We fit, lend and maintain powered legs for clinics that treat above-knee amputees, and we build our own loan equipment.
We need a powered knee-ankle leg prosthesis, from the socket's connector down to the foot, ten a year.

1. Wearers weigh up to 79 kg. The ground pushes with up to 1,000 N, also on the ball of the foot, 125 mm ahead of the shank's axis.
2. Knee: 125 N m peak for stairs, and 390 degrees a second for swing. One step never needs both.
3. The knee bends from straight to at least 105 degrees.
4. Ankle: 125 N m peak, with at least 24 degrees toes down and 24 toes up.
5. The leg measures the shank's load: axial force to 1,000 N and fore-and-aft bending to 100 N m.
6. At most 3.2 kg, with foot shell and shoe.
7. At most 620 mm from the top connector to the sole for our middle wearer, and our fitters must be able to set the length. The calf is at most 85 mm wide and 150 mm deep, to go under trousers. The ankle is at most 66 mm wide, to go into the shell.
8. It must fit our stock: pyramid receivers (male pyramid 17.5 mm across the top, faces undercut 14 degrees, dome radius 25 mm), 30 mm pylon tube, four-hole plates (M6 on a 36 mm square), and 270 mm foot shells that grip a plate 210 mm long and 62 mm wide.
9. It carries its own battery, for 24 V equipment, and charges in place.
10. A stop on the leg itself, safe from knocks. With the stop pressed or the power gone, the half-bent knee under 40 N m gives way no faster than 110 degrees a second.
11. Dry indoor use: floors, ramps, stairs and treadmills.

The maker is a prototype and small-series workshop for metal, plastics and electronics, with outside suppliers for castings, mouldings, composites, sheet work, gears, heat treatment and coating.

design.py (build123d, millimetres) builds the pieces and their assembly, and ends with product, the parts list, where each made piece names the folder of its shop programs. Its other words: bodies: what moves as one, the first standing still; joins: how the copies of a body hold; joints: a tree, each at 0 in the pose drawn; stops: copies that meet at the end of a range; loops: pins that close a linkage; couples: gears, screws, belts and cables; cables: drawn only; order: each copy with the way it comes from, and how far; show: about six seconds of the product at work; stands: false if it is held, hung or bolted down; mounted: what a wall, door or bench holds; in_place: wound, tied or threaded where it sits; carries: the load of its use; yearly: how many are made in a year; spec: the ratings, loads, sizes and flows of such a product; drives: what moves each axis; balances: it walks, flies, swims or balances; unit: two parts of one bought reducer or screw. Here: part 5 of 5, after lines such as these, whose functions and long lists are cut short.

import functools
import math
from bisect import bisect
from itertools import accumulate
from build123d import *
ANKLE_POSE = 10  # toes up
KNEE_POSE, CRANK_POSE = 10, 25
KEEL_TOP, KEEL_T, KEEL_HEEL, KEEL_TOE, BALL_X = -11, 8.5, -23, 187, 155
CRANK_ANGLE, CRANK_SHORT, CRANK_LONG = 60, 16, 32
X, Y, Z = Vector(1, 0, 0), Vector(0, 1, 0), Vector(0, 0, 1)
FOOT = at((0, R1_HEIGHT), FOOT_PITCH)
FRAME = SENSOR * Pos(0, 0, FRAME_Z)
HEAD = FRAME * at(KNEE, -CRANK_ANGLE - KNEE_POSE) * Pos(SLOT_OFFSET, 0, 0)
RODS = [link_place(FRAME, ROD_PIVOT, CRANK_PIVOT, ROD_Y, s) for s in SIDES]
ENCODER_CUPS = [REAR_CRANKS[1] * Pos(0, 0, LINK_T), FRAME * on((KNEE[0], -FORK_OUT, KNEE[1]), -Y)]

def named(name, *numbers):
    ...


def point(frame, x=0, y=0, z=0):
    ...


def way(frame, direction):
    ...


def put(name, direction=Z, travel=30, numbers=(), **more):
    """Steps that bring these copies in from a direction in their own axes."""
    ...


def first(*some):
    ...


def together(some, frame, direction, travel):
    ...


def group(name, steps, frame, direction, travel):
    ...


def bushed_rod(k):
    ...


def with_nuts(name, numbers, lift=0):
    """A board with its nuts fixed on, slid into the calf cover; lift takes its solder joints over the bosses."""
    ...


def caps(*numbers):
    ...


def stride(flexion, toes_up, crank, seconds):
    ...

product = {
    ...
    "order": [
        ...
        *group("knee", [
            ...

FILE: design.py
            *group("knee head", [
                *first("Knee head-1"), *put("Pyramid shim"), *put("Knee pyramid"), *put("Pyramid lock screw"), *put("End bush", -Z),
                *bushed_rod(1), *bushed_rod(2), *together(named("Rod washer"), RODS[0], -X, 50), *together(["Slider sleeve-1"], HEAD, -X, 40), *put("Slider", travel=45), *put("Slide block"), *put("Lead screw gear", -X, 40), *put("Lead screw", -Z, 55),
                {"group": "end plate", "steps": [*first("End plate-1"), *together(["Gearmotor-1", "Gearmotor shaft-1"], HEAD, Z, 20), *put("Gearmotor screw"),
                                                 {"put": ["Gearmotor gear-1"], "path": [way(HEAD, -3 * Z), way(HEAD, 30 * Y)]}]},
                {"put": ["@end plate"], "path": [way(HEAD, -1.5 * X), way(HEAD, -70 * Z)]},
                *put("End plate screw"), *put("Crank cover", -Y), *put("Left crank cover", Y), *put("Crank cover screw")], FRAME, Z, 130),
            *put("Knee pin", travel=65), *put("Stop pin", travel=60), *put("Carriage pin", -Z), *caps(10, 11, 12), *put("Magnet cap", numbers=[2]), *put("Encoder magnet", numbers=[2]),
            *group("knee encoder", first("Encoder cap-1") + put("Joint encoder", -Z, numbers=[2]), ENCODER_CUPS[1], Z, 30), *put("Encoder screw", numbers=(3, 4)),
            *put("Front cover", X), *put("Front cover screw"),
            *group("calf", [
                *first("Calf cover-1"), *put("Stop button"), {"put": ["Stop button nut-1"], "path": [way(FRAME, -20 * Y), way(FRAME, 70 * X)]},
                *together(named("Servo drive"), FRAME, X, 60), *put("Drive screw"), *with_nuts("Control board", (1, 2, 3, 4)), *with_nuts("Computer", (5, 6, 7, 8)), *with_nuts("Brake board", (9, 10), 2), *put("Board screw"),
                *group("bottom cap", [*first("Bottom cap-1"), *put("Ankle socket", -Z, 20), *put("Main switch"), *put("Charge socket"), *put("Charge socket nut", travel=40)], FRAME, -Z, 50),
                *put("Bottom cap screw", travel=40, numbers=(1, 2, 3, 4))], FRAME, -X, 90),
            {"put": ["Motor plug-1"], "path": [way(FRAME, -6 * Z), way(FRAME, 30 * Y)]},
            *put("Right cover", -Y, 40), *put("Left cover", Y, 40), *put("Cover screw"), *put("Tab screw", numbers=(1, 2, 5, 6)),
            *put("Bottom cap screw", travel=40, numbers=(5, 6)), {"put": ["Battery-1"], "path": [way(FRAME, 44 * Z), way(FRAME, -60 * X)]}, {"put": ["Battery lid-1"], "path": [way(FRAME, 13 * Z), way(FRAME, -50 * X)]}, *put("Tab screw", numbers=(3, 4))], FRAME, Z, 50),
        *put("Pinch bolt", travel=40, numbers=[2]), *put("Ankle plug", -Z, 15), *put("Sensor coupling", Y),
        # dressing
        {"put": ["Foot shell-1"], "in_place": "opened"}, *put("Shoe sole", -Z, 40), {"put": ["Shoe upper-1"], "in_place": "tied"}, {"put": ["Strap-1"], "in_place": "wound"},
    ],
    "show": [
        stride(30, -20, CRANK_POSE, 0.9), stride(90, 5, CRANK_POSE, 1), stride(3, 15, CRANK_POSE, 1.2),
        stride(75, 20, CRANK_LONG - 0.5, 1.4), stride(KNEE_POSE, ANKLE_POSE, CRANK_LONG - 0.5, 1), stride(KNEE_POSE, ANKLE_POSE, CRANK_POSE, 1.4),
    ],
    "balances": True,
    "stands": False,
    "mounted": ["Knee pyramid-1"],
    "carries": [{"on": ["Foot base-1"], "newtons": 1000, "way": way(FRAME, Z)}],  # the ground's peak push under a 79 kg wearer
    "spec": {
        "grams": 3200,
        "volts": 24,
        "loads": [{"on": "Keel-1", "newtons": 1000, "way": way(FOOT, Z), "at": point(FOOT, BALL_X, 0, KEEL_TOP - 5)}, {"joint": "knee", "newton_metres": 125}],  # on the ball of the foot, the ankle's 125 N m; the knee's peak
        "mates": [["Adapter bottom-1", "holes 36"]],
    },
}
